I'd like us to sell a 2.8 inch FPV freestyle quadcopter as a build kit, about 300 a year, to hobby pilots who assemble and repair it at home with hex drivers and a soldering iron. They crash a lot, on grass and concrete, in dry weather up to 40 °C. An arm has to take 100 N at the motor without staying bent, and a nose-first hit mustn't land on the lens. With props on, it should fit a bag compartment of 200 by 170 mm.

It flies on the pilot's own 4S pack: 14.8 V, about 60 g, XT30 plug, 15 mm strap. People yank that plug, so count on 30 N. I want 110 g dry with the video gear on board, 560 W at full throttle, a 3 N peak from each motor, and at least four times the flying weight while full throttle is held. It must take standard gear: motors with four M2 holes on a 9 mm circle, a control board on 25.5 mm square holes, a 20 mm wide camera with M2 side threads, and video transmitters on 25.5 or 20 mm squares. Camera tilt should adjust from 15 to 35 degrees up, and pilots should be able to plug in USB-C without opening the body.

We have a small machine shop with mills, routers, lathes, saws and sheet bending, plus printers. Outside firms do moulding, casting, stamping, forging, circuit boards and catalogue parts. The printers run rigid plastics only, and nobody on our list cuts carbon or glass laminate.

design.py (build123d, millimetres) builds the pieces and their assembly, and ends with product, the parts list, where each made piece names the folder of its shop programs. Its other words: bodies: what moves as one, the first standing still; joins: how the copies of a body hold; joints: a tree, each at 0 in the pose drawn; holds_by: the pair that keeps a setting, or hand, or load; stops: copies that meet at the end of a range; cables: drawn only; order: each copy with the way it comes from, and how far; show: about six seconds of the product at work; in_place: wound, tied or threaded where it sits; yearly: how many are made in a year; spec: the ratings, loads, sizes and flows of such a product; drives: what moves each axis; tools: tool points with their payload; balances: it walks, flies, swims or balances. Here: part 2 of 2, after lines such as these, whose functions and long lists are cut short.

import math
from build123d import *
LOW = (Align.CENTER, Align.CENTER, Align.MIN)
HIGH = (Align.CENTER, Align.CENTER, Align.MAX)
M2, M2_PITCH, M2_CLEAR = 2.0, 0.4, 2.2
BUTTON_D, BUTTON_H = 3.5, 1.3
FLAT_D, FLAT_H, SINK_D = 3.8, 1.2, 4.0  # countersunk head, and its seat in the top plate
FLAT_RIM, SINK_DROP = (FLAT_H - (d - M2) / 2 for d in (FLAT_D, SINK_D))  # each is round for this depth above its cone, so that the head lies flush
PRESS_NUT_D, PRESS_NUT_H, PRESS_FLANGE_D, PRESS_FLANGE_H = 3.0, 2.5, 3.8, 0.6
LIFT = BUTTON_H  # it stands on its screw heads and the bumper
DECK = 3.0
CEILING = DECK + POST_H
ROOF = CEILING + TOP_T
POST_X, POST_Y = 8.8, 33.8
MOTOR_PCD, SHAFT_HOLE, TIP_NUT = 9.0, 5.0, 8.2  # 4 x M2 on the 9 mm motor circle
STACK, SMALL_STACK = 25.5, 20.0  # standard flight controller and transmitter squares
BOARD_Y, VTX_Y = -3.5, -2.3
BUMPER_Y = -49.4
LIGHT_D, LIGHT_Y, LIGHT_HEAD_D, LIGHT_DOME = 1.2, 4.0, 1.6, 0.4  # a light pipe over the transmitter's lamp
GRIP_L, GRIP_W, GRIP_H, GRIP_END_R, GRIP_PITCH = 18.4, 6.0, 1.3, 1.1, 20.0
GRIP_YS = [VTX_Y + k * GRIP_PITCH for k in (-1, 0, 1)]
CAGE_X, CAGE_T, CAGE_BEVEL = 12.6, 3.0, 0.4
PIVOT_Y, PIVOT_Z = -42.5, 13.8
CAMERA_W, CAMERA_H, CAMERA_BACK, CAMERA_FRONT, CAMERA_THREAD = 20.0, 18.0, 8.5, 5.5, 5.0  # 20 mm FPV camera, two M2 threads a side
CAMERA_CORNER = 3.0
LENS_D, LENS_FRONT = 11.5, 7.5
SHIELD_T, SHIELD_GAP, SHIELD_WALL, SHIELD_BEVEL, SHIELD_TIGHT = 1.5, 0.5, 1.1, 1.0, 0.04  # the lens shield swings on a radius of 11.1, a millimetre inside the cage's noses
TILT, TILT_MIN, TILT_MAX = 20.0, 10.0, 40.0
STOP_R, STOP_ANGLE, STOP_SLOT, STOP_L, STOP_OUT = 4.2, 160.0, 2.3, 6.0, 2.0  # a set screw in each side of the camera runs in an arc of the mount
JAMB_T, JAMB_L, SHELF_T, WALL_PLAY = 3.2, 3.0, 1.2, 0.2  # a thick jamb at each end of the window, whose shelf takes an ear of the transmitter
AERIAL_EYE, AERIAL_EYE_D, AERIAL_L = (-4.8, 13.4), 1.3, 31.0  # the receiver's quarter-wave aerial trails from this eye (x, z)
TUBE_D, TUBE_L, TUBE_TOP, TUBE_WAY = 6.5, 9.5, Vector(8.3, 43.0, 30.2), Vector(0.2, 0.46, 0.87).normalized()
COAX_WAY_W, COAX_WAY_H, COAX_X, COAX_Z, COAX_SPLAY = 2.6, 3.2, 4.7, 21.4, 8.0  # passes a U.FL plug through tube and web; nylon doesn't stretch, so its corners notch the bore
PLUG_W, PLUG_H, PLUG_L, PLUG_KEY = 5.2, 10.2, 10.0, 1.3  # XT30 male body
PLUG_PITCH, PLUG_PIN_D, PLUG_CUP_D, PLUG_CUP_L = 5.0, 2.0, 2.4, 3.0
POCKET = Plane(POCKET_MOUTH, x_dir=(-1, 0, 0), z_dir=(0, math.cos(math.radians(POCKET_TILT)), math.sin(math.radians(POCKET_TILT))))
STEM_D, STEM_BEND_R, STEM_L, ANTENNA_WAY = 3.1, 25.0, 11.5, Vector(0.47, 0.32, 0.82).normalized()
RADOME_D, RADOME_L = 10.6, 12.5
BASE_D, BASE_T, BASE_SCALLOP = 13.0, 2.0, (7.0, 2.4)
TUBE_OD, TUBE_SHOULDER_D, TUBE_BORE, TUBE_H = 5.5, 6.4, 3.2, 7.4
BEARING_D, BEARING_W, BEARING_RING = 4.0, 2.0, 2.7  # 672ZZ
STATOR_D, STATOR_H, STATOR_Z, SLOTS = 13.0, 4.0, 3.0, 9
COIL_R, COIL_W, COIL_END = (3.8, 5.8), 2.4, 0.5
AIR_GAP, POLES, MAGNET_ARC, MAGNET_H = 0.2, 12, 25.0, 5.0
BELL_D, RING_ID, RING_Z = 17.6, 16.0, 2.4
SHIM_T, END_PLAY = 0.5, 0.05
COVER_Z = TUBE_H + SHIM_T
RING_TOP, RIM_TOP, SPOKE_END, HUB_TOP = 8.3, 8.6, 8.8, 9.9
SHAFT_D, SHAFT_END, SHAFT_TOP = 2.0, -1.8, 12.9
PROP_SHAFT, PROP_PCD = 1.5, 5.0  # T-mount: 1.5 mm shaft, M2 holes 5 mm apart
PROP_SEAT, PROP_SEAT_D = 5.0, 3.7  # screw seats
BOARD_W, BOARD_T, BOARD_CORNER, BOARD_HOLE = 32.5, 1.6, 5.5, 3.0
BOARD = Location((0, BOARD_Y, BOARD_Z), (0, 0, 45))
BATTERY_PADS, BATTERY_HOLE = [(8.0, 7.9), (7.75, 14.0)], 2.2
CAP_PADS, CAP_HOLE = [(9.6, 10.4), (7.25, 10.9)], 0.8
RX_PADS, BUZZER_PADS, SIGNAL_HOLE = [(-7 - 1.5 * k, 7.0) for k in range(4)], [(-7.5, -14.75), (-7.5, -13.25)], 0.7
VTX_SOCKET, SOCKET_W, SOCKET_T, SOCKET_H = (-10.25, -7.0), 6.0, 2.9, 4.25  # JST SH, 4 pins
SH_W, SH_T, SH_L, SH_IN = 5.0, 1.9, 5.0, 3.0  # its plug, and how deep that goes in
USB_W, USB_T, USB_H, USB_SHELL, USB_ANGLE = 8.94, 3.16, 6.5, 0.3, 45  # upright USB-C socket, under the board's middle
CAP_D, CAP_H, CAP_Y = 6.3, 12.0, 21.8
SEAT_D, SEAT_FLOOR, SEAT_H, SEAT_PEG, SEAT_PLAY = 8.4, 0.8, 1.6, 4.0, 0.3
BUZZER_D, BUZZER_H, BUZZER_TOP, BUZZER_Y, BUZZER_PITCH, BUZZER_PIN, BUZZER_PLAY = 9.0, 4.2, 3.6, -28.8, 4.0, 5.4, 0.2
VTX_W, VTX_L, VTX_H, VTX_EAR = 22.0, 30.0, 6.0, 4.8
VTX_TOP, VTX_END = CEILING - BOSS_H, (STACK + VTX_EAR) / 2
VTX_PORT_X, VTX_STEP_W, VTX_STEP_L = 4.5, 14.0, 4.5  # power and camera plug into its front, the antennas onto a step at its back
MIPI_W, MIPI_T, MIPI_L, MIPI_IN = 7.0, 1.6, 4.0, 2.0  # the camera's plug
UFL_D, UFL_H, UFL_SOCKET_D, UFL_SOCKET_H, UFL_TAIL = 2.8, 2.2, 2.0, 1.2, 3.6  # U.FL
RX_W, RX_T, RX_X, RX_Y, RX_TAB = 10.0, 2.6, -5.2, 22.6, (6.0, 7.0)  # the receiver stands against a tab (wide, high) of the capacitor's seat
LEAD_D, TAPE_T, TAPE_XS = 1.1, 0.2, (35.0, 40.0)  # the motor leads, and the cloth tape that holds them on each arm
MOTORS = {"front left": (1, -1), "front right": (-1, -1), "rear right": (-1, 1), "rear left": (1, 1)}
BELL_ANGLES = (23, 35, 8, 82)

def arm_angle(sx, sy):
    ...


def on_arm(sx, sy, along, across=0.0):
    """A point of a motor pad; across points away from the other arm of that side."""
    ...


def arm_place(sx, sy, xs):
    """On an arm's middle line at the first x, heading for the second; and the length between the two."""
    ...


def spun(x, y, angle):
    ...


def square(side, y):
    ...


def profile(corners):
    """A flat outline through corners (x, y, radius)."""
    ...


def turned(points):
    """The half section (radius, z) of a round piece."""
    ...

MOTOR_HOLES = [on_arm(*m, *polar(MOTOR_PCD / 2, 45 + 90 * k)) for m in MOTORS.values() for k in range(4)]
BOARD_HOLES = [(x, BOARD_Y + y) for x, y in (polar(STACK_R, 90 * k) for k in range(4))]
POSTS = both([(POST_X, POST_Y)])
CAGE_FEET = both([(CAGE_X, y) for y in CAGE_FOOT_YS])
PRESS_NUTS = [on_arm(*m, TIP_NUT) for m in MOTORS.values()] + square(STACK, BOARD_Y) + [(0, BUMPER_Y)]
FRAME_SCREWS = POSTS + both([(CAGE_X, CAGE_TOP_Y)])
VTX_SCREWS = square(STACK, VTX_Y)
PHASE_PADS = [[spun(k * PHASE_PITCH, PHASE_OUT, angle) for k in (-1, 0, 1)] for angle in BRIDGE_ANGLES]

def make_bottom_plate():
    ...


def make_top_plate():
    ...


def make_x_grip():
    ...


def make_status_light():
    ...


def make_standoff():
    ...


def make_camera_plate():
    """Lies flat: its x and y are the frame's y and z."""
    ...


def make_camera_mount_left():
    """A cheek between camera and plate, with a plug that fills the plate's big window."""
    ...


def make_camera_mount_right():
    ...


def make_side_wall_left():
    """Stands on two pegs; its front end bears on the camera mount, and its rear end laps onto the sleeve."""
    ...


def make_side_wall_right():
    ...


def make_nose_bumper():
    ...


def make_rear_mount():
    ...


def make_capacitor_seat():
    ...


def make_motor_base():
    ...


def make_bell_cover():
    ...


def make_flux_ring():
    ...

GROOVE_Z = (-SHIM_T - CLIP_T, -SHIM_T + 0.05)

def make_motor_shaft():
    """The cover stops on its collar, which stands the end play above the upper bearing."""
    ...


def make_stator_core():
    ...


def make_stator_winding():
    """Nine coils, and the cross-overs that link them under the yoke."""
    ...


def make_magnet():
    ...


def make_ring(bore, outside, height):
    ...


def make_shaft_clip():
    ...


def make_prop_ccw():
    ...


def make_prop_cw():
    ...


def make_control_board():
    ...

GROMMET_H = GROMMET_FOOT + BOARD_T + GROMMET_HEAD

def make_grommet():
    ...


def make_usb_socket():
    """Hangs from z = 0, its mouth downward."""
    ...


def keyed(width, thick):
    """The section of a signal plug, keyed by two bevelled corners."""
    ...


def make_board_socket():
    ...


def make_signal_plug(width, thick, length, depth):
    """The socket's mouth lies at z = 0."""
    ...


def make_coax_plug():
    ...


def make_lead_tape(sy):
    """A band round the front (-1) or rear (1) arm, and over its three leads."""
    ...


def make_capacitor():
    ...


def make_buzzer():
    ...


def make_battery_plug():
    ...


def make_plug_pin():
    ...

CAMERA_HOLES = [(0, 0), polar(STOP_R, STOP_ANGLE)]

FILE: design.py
def make_camera():
    """About its pivot, looking along -y."""
    with BuildPart() as camera:
        with BuildSketch(Plane.XZ.offset(-CAMERA_BACK)):
            RectangleRounded(CAMERA_W, CAMERA_H, 1.5)
        extrude(amount=CAMERA_BACK + CAMERA_FRONT)
        top, cut = CAMERA_H / 2, CAMERA_CORNER
        side = [(CAMERA_BACK, top - cut, 0.5), (CAMERA_BACK - cut, top, 0.5), (cut - CAMERA_FRONT, top, 0.5), (-CAMERA_FRONT, top - cut, 0.5)]
        extrude(Plane.YZ * profile(side + [(y, -z, r) for y, z, r in reversed(side)]), CAMERA_W, both=True, mode=Mode.INTERSECT)
        with Locations(Plane.XZ.offset(LENS_FRONT)):
            Cylinder(LENS_D / 2, LENS_FRONT - CAMERA_FRONT + 1, align=HIGH)
            Cylinder(LENS_D / 2 - 1.5, 1, align=HIGH, mode=Mode.SUBTRACT)
        with Locations(*[Plane((s * CAMERA_W / 2, y, z), z_dir=(s, 0, 0)) for s in (1, -1) for y, z in CAMERA_HOLES]):
            Cylinder(M2 / 2, CAMERA_THREAD, align=HIGH, mode=Mode.SUBTRACT)
    return camera.part


def make_camera_lens():
    with BuildPart() as lens:
        with BuildSketch():
            with BuildLine():
                Polyline((0, -LENS_FRONT), (0, 1 - LENS_FRONT), (LENS_D / 2 - 1.5, 1 - LENS_FRONT), (LENS_D / 2 - 1.5, 0.8 - LENS_FRONT))
                TangentArc((0, -LENS_FRONT), (LENS_D / 2 - 1.5, 0.8 - LENS_FRONT), tangent=(1, 0))
            make_face()
        revolve(axis=Axis.Y)
    return lens.part


def make_lens_shield():
    """Stands on the camera's face at z = 0. Its bore narrows to grip the lens rim, and its pane stays clear of the glass."""
    bore, r, pane = LENS_D / 2, LENS_D / 2 + SHIELD_WALL, LENS_FRONT - CAMERA_FRONT + SHIELD_GAP
    top = pane + SHIELD_T
    with BuildPart() as shield:
        revolve(turned([(bore, 0), (r, 0), (r - SHIELD_TIGHT, top - SHIELD_BEVEL), (r - SHIELD_TIGHT - SHIELD_BEVEL, top), (0, top), (0, pane), (bore - SHIELD_TIGHT, pane)]), Axis.Z)
    return shield.part


VTX_PORTS = [Plane((s * VTX_PORT_X, -VTX_END, -VTX_H / 2), x_dir=(1, 0, 0), z_dir=(0, -1, 0)).location for s in (-1, 1)]  # power, camera
VTX_COAXES = [Pos(s * COAX_X, VTX_END - VTX_STEP_L / 2, -VTX_H / 2) for s in (1, -1)]


def make_video_transmitter():
    with BuildPart() as vtx:
        with BuildSketch():
            RectangleRounded(VTX_W, VTX_L, 1)
            with GridLocations(0, STACK, 1, 2):
                SlotCenterToCenter(STACK, VTX_EAR)
            with GridLocations(STACK, STACK, 2, 2):
                Circle(M2 / 2, mode=Mode.SUBTRACT)
        extrude(amount=-VTX_H)
        with GridLocations(2.4, 0, 7, 1):  # cooling grooves
            Box(1.2, 2 * VTX_END, 1.2, align=HIGH, mode=Mode.SUBTRACT)
        with Locations((0, VTX_END, 0)):
            Box(VTX_STEP_W, 2 * VTX_STEP_L, VTX_H / 2, align=HIGH, mode=Mode.SUBTRACT)
        with Locations(*VTX_COAXES):
            Cylinder(UFL_SOCKET_D / 2, UFL_SOCKET_H, align=LOW)
        for port, width, thick, depth in zip(VTX_PORTS, (SH_W, MIPI_W), (SH_T, MIPI_T), (SH_IN, MIPI_IN)):
            extrude(port * keyed(width, thick), depth, dir=(0, 1, 0), mode=Mode.SUBTRACT)
    return vtx.part


def make_receiver():
    with BuildPart() as receiver:
        Box(RX_T, RX_W, RX_W, align=(Align.MAX, Align.CENTER, Align.MIN))
        fillet(receiver.edges().filter_by(Axis.X), 0.5)
    return receiver.part


STEM_BEND = TUBE_WAY.get_angle(ANTENNA_WAY)


def make_antenna():
    """From the tube's floor along z, then bent toward x."""
    with BuildPart() as antenna:
        with BuildLine(Plane.XZ) as stem:
            root = Line((0, 0), (0, TUBE_L + 1))
            bend = JernArc((0, TUBE_L + 1), (0, 1), STEM_BEND_R, -STEM_BEND)
            PolarLine(bend @ 1, STEM_L, direction=bend % 1)
        with BuildSketch():
            Circle(STEM_D / 2)
        sweep(path=stem.wire())
        with Locations(Plane(stem.wire() @ 1, z_dir=stem.wire() % 1)):
            Cylinder(STEM_D / 2 + 0.4, 2, align=LOW)
            with Locations((0, 0, 1)):
                Cone(RADOME_D / 2 - 1, RADOME_D / 2, 2, align=LOW)
            with Locations((0, 0, 3)):
                Cone(RADOME_D / 2, RADOME_D / 2 - 0.9, RADOME_L - 3, align=LOW)
    return antenna.part


# ---- Fasteners

def make_button_screw(length):
    with BuildPart() as screw:
        Cylinder(BUTTON_D / 2, BUTTON_H, align=LOW)
        fillet(screw.edges().sort_by(Axis.Z)[-1], 0.8)
        Cylinder(M2 / 2, length, align=HIGH)
        chamfer(screw.edges().sort_by(Axis.Z)[0], 0.2)
        with BuildSketch(Plane.XY.offset(BUTTON_H)):
            RegularPolygon(0.65, 6, major_radius=False)
        extrude(amount=-0.9, mode=Mode.SUBTRACT)
    return screw.part


def make_flat_screw(length):
    with BuildPart() as screw:
        revolve(turned([(0, -length), (M2 / 2 - 0.2, -length), (M2 / 2, 0.2 - length), (M2 / 2, -FLAT_H), (FLAT_D / 2, -FLAT_RIM), (FLAT_D / 2, 0), (0, 0)]), Axis.Z)
        with BuildSketch():
            RegularPolygon(0.65, 6, major_radius=False)
        extrude(amount=-0.8, mode=Mode.SUBTRACT)
    return screw.part


def make_set_screw():
    with BuildPart() as screw:
        Cylinder(M2 / 2, STOP_L, align=HIGH)
        chamfer(screw.edges().filter_by(GeomType.CIRCLE), 0.2)
        with BuildSketch():
            RegularPolygon(0.45, 6, major_radius=False)
        extrude(amount=-1.5, mode=Mode.SUBTRACT)
    return screw.part


def make_press_nut():
    with BuildPart() as nut:
        Cylinder(PRESS_FLANGE_D / 2, PRESS_FLANGE_H, align=HIGH)
        Cylinder(PRESS_NUT_D / 2, PRESS_NUT_H, align=HIGH)
        Hole(M2 / 2)
    return nut.part


def at(x=0.0, y=0.0, z=0.0, turn=(0, 0, 0)):
    return Location((x, y, z + LIFT), turn)


UP = (180, 0, 0)  # a screw that goes in from below
STATORS = [at(*on_arm(*m, 0), DECK, (0, 0, arm_angle(*m))) for m in MOTORS.values()]
ROTORS = [at(*on_arm(*m, 0), DECK, (0, 0, angle)) for m, angle in zip(MOTORS.values(), BELL_ANGLES)]
BEARINGS = [place * Pos(0, 0, z) for place in STATORS for z in (0, TUBE_H - BEARING_W)]
CAMERA = at(0, PIVOT_Y, PIVOT_Z, (-TILT, 0, 0))
PLUG, PCB, VTX = at() * POCKET.location, at() * BOARD, at(0, VTX_Y, VTX_TOP)
BOARD_SOCKET = PCB * Pos(*VTX_SOCKET, BOARD_T)
POWER_PLUGS, CAMERA_PLUG, COAX_PLUGS = [BOARD_SOCKET * Pos(0, 0, SOCKET_H), VTX * VTX_PORTS[0]], VTX * VTX_PORTS[1], [VTX * place for place in VTX_COAXES]
ANTENNAS = [at() * Plane((s * p.X, p.Y, p.Z), x_dir=(s * x.X, x.Y, x.Z), z_dir=(s * TUBE_WAY.X, TUBE_WAY.Y, TUBE_WAY.Z)).location
            for p, x in [(TUBE_TOP - TUBE_WAY * TUBE_L, ANTENNA_WAY - TUBE_WAY * TUBE_WAY.dot(ANTENNA_WAY))] for s in (1, -1)]

# The kit as built, less the pilot's battery and strap: props on their shafts, and camera, transmitter and receiver fitted
if __name__ == "__main__":
    camera_plate, standoff, grip, grommet, antenna = make_camera_plate(), make_standoff(), make_x_grip(), make_grommet(), make_antenna()
    base, core, winding, cover, ring, shaft = make_motor_base(), make_stator_core(), make_stator_winding(), make_bell_cover(), make_flux_ring(), make_motor_shaft()
    magnet, clip, shim, prop_cw, prop_ccw = make_magnet(), make_shaft_clip(), make_ring(SHAFT_D + 0.05, BEARING_RING, SHIM_T), make_prop_cw(), make_prop_ccw()
    outer, inner = make_ring(BEARING_RING + 0.1, BEARING_D, BEARING_W), make_ring(SHAFT_D, BEARING_RING, BEARING_W)
    press_nut, pin, set_screw = make_press_nut(), make_plug_pin(), make_set_screw()
    power_plug, coax_plug, front_tape, rear_tape = make_signal_plug(SH_W, SH_T, SH_L, SH_IN), make_coax_plug(), make_lead_tape(-1), make_lead_tape(1)
    button = {length: make_button_screw(length) for length in (5, 7, 8, 10)}
    flat = {length: make_flat_screw(length) for length in (4, 6, 10)}
    assembly = Compound(children=[
        at() * make_bottom_plate(),  # Bottom plate-1
        at(z=CEILING) * make_top_plate(),  # Top plate-1
        *[at(0, y, ROOF) * grip for y in GRIP_YS],  # X grip
        at(0, LIGHT_Y, ROOF) * make_status_light(),  # Status light-1
        *[at(x, y, DECK) * standoff for x, y in POSTS],  # Standoff
        *[at(s * CAGE_X) * Plane.YZ.location * camera_plate for s in (1, -1)],  # Camera plate
        at() * make_camera_mount_left(),  # Camera mount left-1
        at() * make_camera_mount_right(),  # Camera mount right-1
        at() * make_side_wall_left(),  # Side wall left-1
        at() * make_side_wall_right(),  # Side wall right-1
        at() * make_nose_bumper(),  # Nose bumper-1
        at() * make_rear_mount(),  # Rear mount-1
        at(0, CAP_Y, DECK) * make_capacitor_seat(),  # Capacitor seat-1
        *[at(x, y, DECK) * press_nut for x, y in PRESS_NUTS],  # Press nut
        *[place * base for place in STATORS],  # Motor base
        *[place * core for place in STATORS],  # Stator core
        *[place * winding for place in STATORS],  # Stator winding
        *[place * outer for place in BEARINGS],  # Bearing outer ring
        *[place * inner for place in BEARINGS],  # Bearing inner ring
        *[place * cover for place in ROTORS],  # Bell cover
        *[place * ring for place in ROTORS],  # Flux ring
        *[place * Rot(0, 0, k * 360 / POLES) * magnet for place in ROTORS for k in range(POLES)],  # Magnet
        *[place * shaft for place in ROTORS],  # Motor shaft
        *[place * Pos(0, 0, -SHIM_T) * shim for place in ROTORS],  # Shim
        *[place * Pos(0, 0, GROOVE_Z[0]) * clip for place in ROTORS],  # Shaft clip
        *[place * Pos(0, 0, HUB_TOP) * prop_cw for place in ROTORS[0::2]],  # Prop CW
        *[place * Pos(0, 0, HUB_TOP) * prop_ccw for place in ROTORS[1::2]],  # Prop CCW
        *[place * Pos(s * PROP_PCD / 2, 0, HUB_TOP + PROP_SEAT) * button[7] for place in ROTORS for s in (1, -1)],  # Prop screw
        *[at(x, y, 0, UP) * button[5] for x, y in MOTOR_HOLES],  # Motor screw
        *[at() * arm_place(sx, -1, TAPE_XS)[0] * front_tape for sx in (1, -1)],  # Front lead tape
        *[at() * arm_place(sx, 1, TAPE_XS)[0] * rear_tape for sx in (1, -1)],  # Rear lead tape
        *[at(x, y, 0, UP) * button[7] for x, y in POSTS + CAGE_FEET[:2]],  # Frame screw
        *[at(x, y, 0, UP) * button[5] for x, y in CAGE_FEET[2:]],  # Cage screw
        *[at(x, y, DECK + GROMMET_H) * button[10] for x, y in BOARD_HOLES],  # Board screw
        *[at(x, y, DECK) * grommet for x, y in BOARD_HOLES],  # Grommet
        PCB * make_control_board(),  # Control board-1
        PCB * Rot(0, 0, USB_ANGLE) * make_usb_socket(),  # USB socket-1
        BOARD_SOCKET * make_board_socket(),  # Board socket-1
        at(0, CAP_Y, DECK + SEAT_FLOOR) * make_capacitor(),  # Capacitor-1
        at(0, BUZZER_Y, BUZZER_TOP) * make_buzzer(),  # Buzzer-1
        PLUG * make_battery_plug(),  # Battery plug-1
        *[PLUG * Pos(0, s * PLUG_PITCH / 2, 0) * pin for s in (1, -1)],  # Plug pin
        CAMERA * make_camera(),  # Camera-1
        CAMERA * make_camera_lens(),  # Camera lens-1
        CAMERA * Plane.XZ.offset(CAMERA_FRONT).location * make_lens_shield(),  # Lens shield-1
        *[at(s * (CAGE_X + CAGE_T / 2), PIVOT_Y, PIVOT_Z, (0, s * 90, 0)) * button[8] for s in (1, -1)],  # Camera screw
        *[CAMERA * Location((s * (CAMERA_W / 2 + STOP_OUT), *CAMERA_HOLES[1]), (0, s * 90, 0)) * set_screw for s in (1, -1)],  # Stop screw
        VTX * make_video_transmitter(),  # Video transmitter-1
        *[place * power_plug for place in POWER_PLUGS],  # Power plug
        CAMERA_PLUG * make_signal_plug(MIPI_W, MIPI_T, MIPI_L, MIPI_IN),  # Camera plug-1
        *[place * coax_plug for place in COAX_PLUGS],  # Coax plug
        at(RX_X, RX_Y, DECK + SEAT_FLOOR) * make_receiver(),  # Receiver-1
        *[place * antenna for place in ANTENNAS],  # Antenna
        *[at(x, y, ROOF, (0, 0, 30)) * flat[6] for x, y in FRAME_SCREWS],  # Top screw
        *[at(x, y, ROOF, (0, 0, 30)) * flat[10] for x, y in VTX_SCREWS],  # Transmitter screw
        at(0, BUMPER_Y, -LIFT, UP) * flat[4],  # Bumper screw-1
    ])


def copies(piece, first, last=None):
    return [f"{piece}-{k}" for k in range(first, (last or first) + 1)]


def of_motor(piece, motor, each=1):
    return copies(piece, motor * each + 1, (motor + 1) * each)


def spot(place, x=0.0, y=0.0, z=0.0):
    return [round(v, 2) for v in (place * Pos(x, y, z)).position]


def way(place, x, y, z):
    return [round(v, 3) for v in (place * Pos(x, y, z)).position - place.position]


def put(names, direction=(0, 0, 1), travel=35):
    return {"put": [names] if isinstance(names, str) else names, "from": list(direction), "travel": travel}


def tapped(start, end):
    return {"male": False, "d": M2, "pitch": M2_PITCH, "from": list(start), "to": list(end)}


def screw(kind, length, head=0.0):
    return {"bought": f"{kind} M2x{length:g}, black steel, with nylon thread lock patch", "material": "steel", "finish": "#4a4f50 paint" if head else "blackened steel",
            "threads": [{**tapped((0, 0, -head), (0, 0, -length)), "male": True}]}


def made(name, material, finish, **more):
    return {name: {"folder": name.lower().replace(" ", "_"), "material": material, "finish": finish, **more}}


def bought(name, material, finish, grams, **more):
    return {"bought": name, "material": material, "finish": finish, "grams": grams, **more}


def wire(d, colour, *corners, start="frame"):
    """A lead that runs straight from corner to corner, and bends at three diameters' radius, or more in a slight bend."""
    corners = [Vector(c) for c in corners]
    ways = [(b - a).normalized() for a, b in zip(corners, corners[1:])]
    marks = [(corners[0], ways[0])]
    for p, u, v in zip(corners[1:], ways, ways[1:]):
        half = math.radians(u.get_angle(v)) / 2
        r = d * max(3, 0.6 / math.tan(half))
        marks += [(p - u * r * math.tan(half), u), (p + (v - u).normalized() * (r / math.cos(half) - r), (u + v).normalized()), (p + v * r * math.tan(half), v)]
    kept = [(corners[-1], ways[-1])]
    for mark in marks[:0:-1]:
        if min((mark[0] - p).length for p in (kept[0][0], corners[0])) > d:
            kept.insert(0, mark)
    return {"d": d, "finish": f"{colour} rubber", "through": [["frame" if k else start, *([round(x, 2) for x in v] for v in mark)] for k, mark in enumerate(marks[:1] + kept)]}


def onto(pad, z, face=BOARD_T):
    """The last two corners of a lead: over or under a place on the board at the height z, then the place."""
    x, y, end = spot(PCB, *pad, face)
    return (x, y, LIFT + z), (x, y, end)


FRAME, DOWN = at(), (0, 0, -1)
# Each motor's three leads pass under the side wall, rise inside it at these places, and come down into the board from above
LEAD_ROOT_X, LEAD_ARCH, LEAD_RISES = 22.0, 12.4, {-1: [(9.4, -23.6), (10.6, -21.4), (12, -19.2)], 1: [(9.8, 16.6), (11.2, 14.2), (12.6, 12)]}


def motor_leads(m):
    (sx, sy), place, leads = list(MOTORS.values())[m], STATORS[m], []
    arm, length = arm_place(sx, sy, (LEAD_ROOT_X, TAPE_XS[1] + 2))
    for k, (pad, (x, y)) in enumerate(zip(sorted(PHASE_PADS[m], key=lambda p: abs(spot(PCB, *p)[0])), LEAD_RISES[sy])):
        side, z = (1 - k) * (LEAD_D + 0.05) * sx * sy, DECK + LEAD_D / 2 + 0.05
        leads.append(wire(LEAD_D, "black", spot(place, -COIL_R[1] + 0.2, side, STATOR_Z - COIL_END - 0.3), spot(place, -RING_ID / 2 + 0.5, side, z - DECK),
                          *(spot(FRAME * arm, along, side, z) for along in (length, 0)), *(spot(FRAME, sx * x, y, up) for up in (z, LEAD_ARCH)), *onto(pad, LEAD_ARCH)))
    return leads


STATOR_PARTS = (("Motor base", 1), ("Stator core", 1), ("Stator winding", 1), ("Bearing outer ring", 2))
ROTOR_PARTS = (("Bell cover", 1), ("Flux ring", 1), ("Motor shaft", 1), ("Shaft clip", 1), ("Magnet", POLES), ("Shim", 1), ("Bearing inner ring", 2))


def parts(kinds, motor):
    return [c for piece, each in kinds for c in of_motor(piece, motor, each)]


PLATE = "aluminium 7075-T6"
PRINT = "PA12"
ANODISED, SMOKE = "#1d1e20 anodised", "#1c1008 clear plastic"
MOTOR = "brushless outrunner motor 1304, 5000 KV, 16.8 V 12 A, balanced, with T-mount"
PROP = "propeller 2.8 x 1.8 inch, three blades, T-mount, balanced"
PLUG_NAME = "XT30 plug, male, 30 A"
CAMERA_NAME = "digital FPV camera, 20 mm, 3.3 V"
TAPE = bought("self-adhesive cloth tape, 6 mm", "fabric", "#1b1b1c plastic", 0.03)
TORQUE_PER_AMP, IDLE_AMPS = 9.55 / 5000, 0.4
AMPS, PEAK_AMPS, RPM, THRUST = 6, 12, 40000, 3.0  # speed and newtons with the prop on, at peak current; hovering takes 0.45 N and 2 A
SHUNT_MILLIOHMS = 1.5  # amplified 20 times, to 30 mV an ampere: a motor's controller holds the mean at 12 A, and its comparator ends any pulse at 500 mV, which is 17 A
TAPES = copies("Front lead tape", 1, 2) + copies("Rear lead tape", 1, 2)
SPINS = dict(zip(MOTORS, (-1, 1, -1, 1)))

product = {
    "name": "2.8 inch FPV quadcopter",
    "yearly": 300,
    "pieces": {
        **made("Bottom plate", PLATE, "#1f2023 anodised"), **made("Top plate", PLATE, "#1f2023 anodised"), **made("X grip", "TPU", "#f56a10 rubber"),
        **made("Standoff", "aluminium 6061-T6", ANODISED), **made("Camera plate", "aluminium 7075-T6", "#3a3936 anodised"),
        **made("Camera mount left", PRINT, "#45423d plastic"), **made("Camera mount right", PRINT, "#45423d plastic"),
        **made("Side wall left", PRINT, "#272724 plastic"), **made("Side wall right", PRINT, "#272724 plastic"),
        **made("Nose bumper", "TPU", "#5c574f rubber"), **made("Lens shield", "PC", "clear"), **made("Rear mount", PRINT, "#1c1c1b plastic"), **made("Capacitor seat", PRINT, "#1c1c1b plastic"),
        **made("Control board", "FR4", "black plastic"),
        # The parts of one motor, 8.4 g together
        "Motor base": bought(MOTOR, "aluminium", ANODISED, 0.7, threads=[tapped((x, y, 0), (x, y, BASE_T)) for x, y in (spun(MOTOR_PCD / 2, 0, 45 + 90 * k) for k in range(4))]),
        "Bell cover": bought(MOTOR, "aluminium", ANODISED, 0.7, threads=[tapped((x, y, HUB_TOP), (x, y, COVER_Z)) for x, y in (spun(PROP_PCD / 2, 0, 90 * k) for k in range(4))]),
        "Stator core": bought(MOTOR, "steel", "#1d4a26 paint", 1.7), "Stator winding": bought(MOTOR, "copper", "#7a4e24 paint", 0.9),
        "Flux ring": bought(MOTOR, "steel", "blackened steel", 2.0), "Magnet": bought(MOTOR, "steel", "nickel", 0.15), "Motor shaft": bought(MOTOR, "stainless steel", "stainless steel", 0.33),
        "Bearing outer ring": bought(MOTOR, "steel", "steel", 0.07), "Bearing inner ring": bought(MOTOR, "steel", "steel", 0.04),
        "Shim": bought(MOTOR, "brass", "brass", 0.01), "Shaft clip": bought(MOTOR, "steel", "blackened steel", 0.03),
        "Prop CW": bought(f"{PROP}, clockwise", "PC", SMOKE, 1.2), "Prop CCW": bought(f"{PROP}, anticlockwise", "PC", SMOKE, 1.2),
        "Press nut": {"bought": "knurled press nut M2", "material": "steel", "finish": "zinc steel", "threads": [tapped((0, 0, 0), (0, 0, -PRESS_NUT_H))]},
        "Prop screw": screw("button head socket screw", 7), "Motor screw": screw("button head socket screw", 5), "Frame screw": screw("button head socket screw", 7),
        "Cage screw": screw("button head socket screw", 5), "Board screw": screw("button head socket screw", 10), "Camera screw": screw("button head socket screw", 8),
        "Top screw": screw("countersunk socket screw", 6, FLAT_H), "Transmitter screw": screw("countersunk socket screw", 10, FLAT_H),
        "Bumper screw": screw("countersunk socket screw", 4, FLAT_H), "Stop screw": screw("socket set screw", STOP_L),
        "Grommet": {"bought": "silicone damping grommet M2 x 7.6", "material": "silicone", "finish": "#e8571c rubber"},
        "Capacitor": {"bought": "polymer capacitor 330 uF 25 V, 6.3 x 12", "material": "aluminium", "finish": "#d8d8d8 paint", "grams": 0.7},
        "Buzzer": {"bought": "active buzzer 5 V 30 mA, 9 x 4.2", "material": "plastic", "finish": "#1c1c1b plastic", "grams": 0.6},
        "Battery plug": {"bought": PLUG_NAME, "material": "PA6", "finish": "#2a2a28 plastic", "grams": 0.4},
        "Plug pin": {"bought": PLUG_NAME, "material": "brass", "finish": "gold", "grams": 0.3},
        "Camera": {"bought": CAMERA_NAME, "material": "plastic", "finish": "#2b2b2d plastic", "grams": 5.5,
                   "threads": [tapped((s * CAMERA_W / 2, y, z), (s * (CAMERA_W / 2 - CAMERA_THREAD), y, z)) for s in (1, -1) for y, z in CAMERA_HOLES]},
        "Camera lens": {"bought": CAMERA_NAME, "material": "glass", "finish": "clear", "grams": 0.2},
        "Video transmitter": {"bought": "digital video transmitter 5.8 GHz, 5 V 4 W, 25.5 mm holes", "material": "aluminium", "finish": "#38383a paint", "grams": 9,
                              "threads": [tapped((x, y, 0), (x, y, -VTX_H)) for x, y in square(STACK, 0)]},
        "Receiver": {"bought": "ELRS receiver 2.4 GHz with wire antenna, 5 V 0.3 W", "material": "plastic", "finish": "#1b2a44 plastic", "grams": 0.5},

        "Antenna": {"bought": "antenna 5.8 GHz with coax in a TPE jacket and U.FL plug", "material": "TPE", "finish": "clear", "grams": 1.5},
        "USB socket": bought("USB-C socket, 16 pins, upright, surface mount", "stainless steel", "nickel", 0.5),
        "Board socket": bought("JST SH socket BM04B-SRSS-TB", "PA6", "#efe6cf plastic", 0.06), "Power plug": bought("JST SH plug SHR-04V-S", "PA6", "white plastic", 0.03),
        "Camera plug": bought("plug of the camera's micro-coax cable", "stainless steel", "nickel", 0.05), "Coax plug": bought("U.FL plug", "brass", "gold", 0.03),
        "Status light": bought("headed light pipe for a 1.2 mm hole, green", "PC", "#46b81e plastic", 0.01), "Front lead tape": TAPE, "Rear lead tape": TAPE,
    },
    "bodies": {
        "frame": ["Bottom plate-1"],
        **{f"{name} rotor": [*parts(ROTOR_PARTS, m), *of_motor("Prop screw", m, 2), f"Prop {'CCW' if SPINS[name] > 0 else 'CW'}-{m // 2 + 1}"] for m, name in enumerate(MOTORS)},
        "camera": ["Camera-1", "Camera lens-1", "Lens shield-1", *copies("Camera screw", 1, 2), *copies("Stop screw", 1, 2)],
    },
    "joins": [
        *[[c, "Bottom plate-1", "press"] for c in copies("Press nut", 1, len(PRESS_NUTS))],
        ["Receiver-1", "Capacitor seat-1", "glue"],  # double-sided tape
        ["Battery plug-1", "Rear mount-1", "snap"], ["Buzzer-1", "Bottom plate-1", "glue"], ["Status light-1", "Top plate-1", "glue"],
        *[[c, "Top plate-1", "snap"] for c in copies("X grip", 1, 3)],
        *[[c, "Rear mount-1", "press"] for c in copies("Standoff", 1, 2) + copies("Antenna", 1, 2)],
        *[[c, "Bottom plate-1", "glue"] for c in TAPES],
        ["USB socket-1", "Control board-1", "solder"], ["Board socket-1", "Control board-1", "solder"], ["Power plug-1", "Board socket-1", "press"],
        *[[c, "Video transmitter-1", "press"] for c in ("Power plug-2", "Camera plug-1", *copies("Coax plug", 1, 2))],
        ["Capacitor-1", "Capacitor seat-1", "glue"], ["Capacitor seat-1", "Bottom plate-1", "glue"], ["Lens shield-1", "Camera-1", "press"],
        # Each mount is also keyed by its window and shut in between plate and camera
        ["Camera mount left-1", "Camera plate-1", "press"], ["Camera mount right-1", "Camera plate-2", "press"],
    ],
    "joints": [
        *[{"name": name, "type": "hinge", "on": "frame", "moves": f"{name} rotor", "at": spot(place), "axis": [0, 0, 1]} for name, place in zip(MOTORS, ROTORS)],
        {"name": "camera tilt", "type": "hinge", "on": "frame", "moves": "camera", "at": spot(CAMERA), "axis": [-1, 0, 0], "range": [TILT_MIN - TILT, TILT_MAX - TILT],
         "holds_by": ["Camera screw-1", "Camera mount left-1"]},
    ],
    "stops": [{"joint": "camera tilt", "at": end - TILT, "between": ["Stop screw-1", "Camera mount left-1"]} for end in (TILT_MIN, TILT_MAX)],
    "drives": [{"joint": name, "by": [f"Stator core-{m + 1}", f"Flux ring-{m + 1}"], "rated": round((AMPS - IDLE_AMPS) * TORQUE_PER_AMP, 4), "peak": round((PEAK_AMPS - IDLE_AMPS) * TORQUE_PER_AMP, 4), "speed": 6 * RPM, "brake": False}
               for m, name in enumerate(MOTORS)],
    "tools": [{"on": "X grip-2", "at": spot(FRAME, 0, VTX_Y, ROOF + GRIP_H), "payload_kg": 0.06}],  # the pilot's 4S pack, strapped on for a flight
    "balances": True,
    # Rails
    #   VBAT  14.8 V (16.8 full) from the 4S pack through the XT30 plug and two 18 AWG leads: 3 A hovering, 12 A rated; 330 uF across the board's inlet.
    #         The flight processor sums the four bridges' currents: it lets a punch of 38 A pass for one second, which warms the plug's pins by 10 K, then holds the plug's 30 A
    #   5 V   2 A, step-down converter with a 4.6 A choke, from the pack only: video transmitter 0.8 A, buzzer 0.03 A, the two rails below 0.2 A
    #   4.6 V through a diode from 5 V or from the USB-C socket: receiver 0.06 A, and a 3.3 V regulator for flight processor and gyro 0.05 A; USB feeds nothing else, and a TVS array guards its data pair
    #   3.3 V 0.5 A, a second regulator on 5 V: the four motor controllers' logic and shunt amplifiers 0.1 A
    # Loads
    #   each motor   three 24 AWG PTFE leads, taped along its arm and soldered from above to its own bridge of six transistors; 6 A rated in the prop's wash, 12 A for three seconds
    #                a shunt under the bridge, read at its pads by an amplifier, limits the current, also with the prop blocked; three comparators time the back EMF against a resistor star; braking by the bridge
    #   transmitter  four leads with a keyed plug at each end (5 V, ground, serial pair); a coax with U.FL plug to each antenna; one plugged cable to the camera, which it feeds
    #   receiver     four leads (4.6 V, ground, serial pair), and an aerial that trails behind the plates; buzzer two leads, switched by a transistor
    # Stop: the radio's arming switch and the failsafe shut all four bridges; pulling the plug isolates everything.
    # Heat: a thermistor among the bridges makes the flight processor throttle back from 100 degrees.
    # Like all such craft it has no fuse in flight; the kit's lead with a 5 A fuse serves the first power-up after each build or repair
    "cables": [
        *[lead for m in range(len(MOTORS)) for lead in motor_leads(m)],
        *[wire(2.2, colour, *(spot(PLUG, 0, s * PLUG_PITCH / 2, -PLUG_L - PLUG_CUP_L - out) for out in (0, 4)), spot(FRAME, s * x, y, z), *onto(pad, 15.4))
          for s, colour, (x, y, z), pad in zip((1, -1), ("red", "black"), ((5.2, 19.5, 16.8), (5.2, 23.4, 16)), BATTERY_PADS)],
        *[wire(0.7, colour, *(spot(FRAME, s * 1.25, y, z) for y, z in ((CAP_Y, DECK + SEAT_FLOOR + CAP_H + 0.8), (CAP_Y, 18.8), (17, 18.8))), *onto(pad, 12))
          for s, colour, pad in zip((1, -1), ("red", "black"), CAP_PADS)],
        *[wire(0.6, colour, *(spot(FRAME, s * BUZZER_PITCH / 2, BUZZER_Y, z) for z in (BUZZER_TOP + BUZZER_PIN, 14)), *onto(pad, 14))
          for s, colour, pad in zip((1, -1), ("red", "black"), BUZZER_PADS)],
        *[wire(0.6, colour, *(spot(POWER_PLUGS[0], k - 1.5, 0, SH_L - SH_IN + out) for out in (0, 2)), *(spot(POWER_PLUGS[1], k - 1.5, down, SH_L - SH_IN + out) for down, out in ((-4.1, 7), (0, 7), (0, 0))))
          for k, colour in enumerate(("red", "black", "white", "grey"))],
        *[wire(0.6, colour, *(spot(FRAME, RX_X - RX_T + 0.4, RX_Y - 4 + k, z) for z in (DECK + SEAT_FLOOR + RX_W, 15.6 + 0.65 * k)), *onto(pad, 15.6 + 0.65 * k))
          for k, (colour, pad) in enumerate(zip(("red", "black", "white", "yellow"), RX_PADS))],
        wire(0.8, "grey", *(spot(FRAME, x, y, AERIAL_EYE[1]) for x, y in ((RX_X - 0.6, RX_Y + RX_W / 2), (RX_X - 0.6, RX_Y + RX_W / 2 + 1), (AERIAL_EYE[0], POST_Y - 3), (AERIAL_EYE[0], POST_Y + AERIAL_L)))),
        *[wire(1.1, "grey", spot(place), spot(place, z=-2.1), spot(FRAME, s * COAX_X, POST_Y - 1, COAX_Z - 0.2), spot(FRAME, s * COAX_X, POST_Y - 6, COAX_Z), spot(FRAME, s * 7.4, 22, 24.6),
               *(spot(plug, 0, UFL_TAIL + out, UFL_H - 0.7) for out in (2.5, 0))) for s, place, plug in zip((1, -1), ANTENNAS, COAX_PLUGS)],
        wire(1.2, "black", *(spot(CAMERA, 0, CAMERA_BACK + out, 5) for out in (0, 3)), spot(FRAME, 9, -28, 18), *(spot(CAMERA_PLUG, z=MIPI_L - MIPI_IN + out) for out in (3, 0)), start="camera"),
    ],
    "order": [
        {"put": ["Bottom plate-1"]}, put(copies("Press nut", 1, len(PRESS_NUTS))), put(["Buzzer-1", "Capacitor seat-1"]), put("Nose bumper-1", (0, -1, 0), 15), put("Bumper screw-1", DOWN),
        *[step for m in range(len(MOTORS)) for step in (put(parts(STATOR_PARTS + ROTOR_PARTS, m)), put(of_motor("Motor screw", m, 4), DOWN))], {"put": TAPES, "in_place": "wound"},
        {"group": "board", "steps": [{"put": ["Control board-1"]}, put("USB socket-1", DOWN), put("Board socket-1"), put(copies("Grommet", 1, 4), DOWN)]},
        put("@board"), put(copies("Board screw", 1, 4)), put("Capacitor-1"), put("Receiver-1", (-1, 0, 0), 10),
        put(copies("Standoff", 1, 2)), put(copies("Frame screw", 1, 2), DOWN),
        {"group": "tail", "steps": [{"put": ["Rear mount-1"]}, put(["Battery plug-1", *copies("Plug pin", 1, 2)], way(PLUG, 0, 0, 1), 20),
                                    *[put(f"Antenna-{k + 1}", way(place, 0, 0, 1), 15) for k, place in enumerate(ANTENNAS)]]},
        put("@tail"), put("Power plug-1"),  # all leads are soldered now, from above, with nothing over the board
        {"group": "cage", "steps": [{"put": ["Camera-1", "Camera lens-1"]}, put("Lens shield-1", way(CAMERA, 0, -1, 0), 15),
                                    *[put(c, (s, 0, 0), 15) for k, s, side in ((1, 1, "left"), (2, -1, "right")) for c in (f"Stop screw-{k}", f"Camera mount {side}-1", f"Camera plate-{k}", f"Camera screw-{k}")]]},
        put("@cage"), put(copies("Frame screw", 3, 4) + copies("Cage screw", 1, 2), DOWN),
        put(["Side wall left-1", "Side wall right-1"]),
        {"put": ["Video transmitter-1"], "path": [[0, 0, -WALL_PLAY / 2], [40, 0, 0]]},  # through a window, onto the walls' shelves; it is plugged in while the body is open above
        {"put": ["Power plug-2", "Camera plug-1"], "path": [[0, -5, 0], [0, 0, 30]]}, put(copies("Coax plug", 1, 2)),
        {"group": "lid", "steps": [{"put": ["Top plate-1"]}, put([*copies("X grip", 1, 3), "Status light-1"])]},
        put("@lid"), put(copies("Top screw", 1, 4) + copies("Transmitter screw", 1, 4)),
        put(copies("Prop CW", 1, 2) + copies("Prop CCW", 1, 2)), put(copies("Prop screw", 1, 8)),
    ],
    "show": [
        {"move": {"camera tilt": TILT_MIN - TILT}, "seconds": 0.5}, {"move": {"camera tilt": TILT_MAX - TILT}, "seconds": 0.9},
        *[{"move": {name: SPINS[name] * 360 * n for name, n in zip(MOTORS, turns)}, "seconds": 1.2, "steady": True} for turns in ((1, 1, 1, 1), (4, 4, 4, 4), (6, 6, 8, 8), (10, 8, 12, 10))],
    ],
    "spec": {
        "grams": 110,
        "volts": 14.8, "watts": 560,  # at full throttle
        "mates": [["Motor base-1", "PCD 9"], ["Control board-1", "holes 25.5"]],
        "loads": [{"on": f"Motor base-{m + 1}", "newtons": THRUST, "way": [0, 0, 1]} for m in range(len(MOTORS))],
    },
}
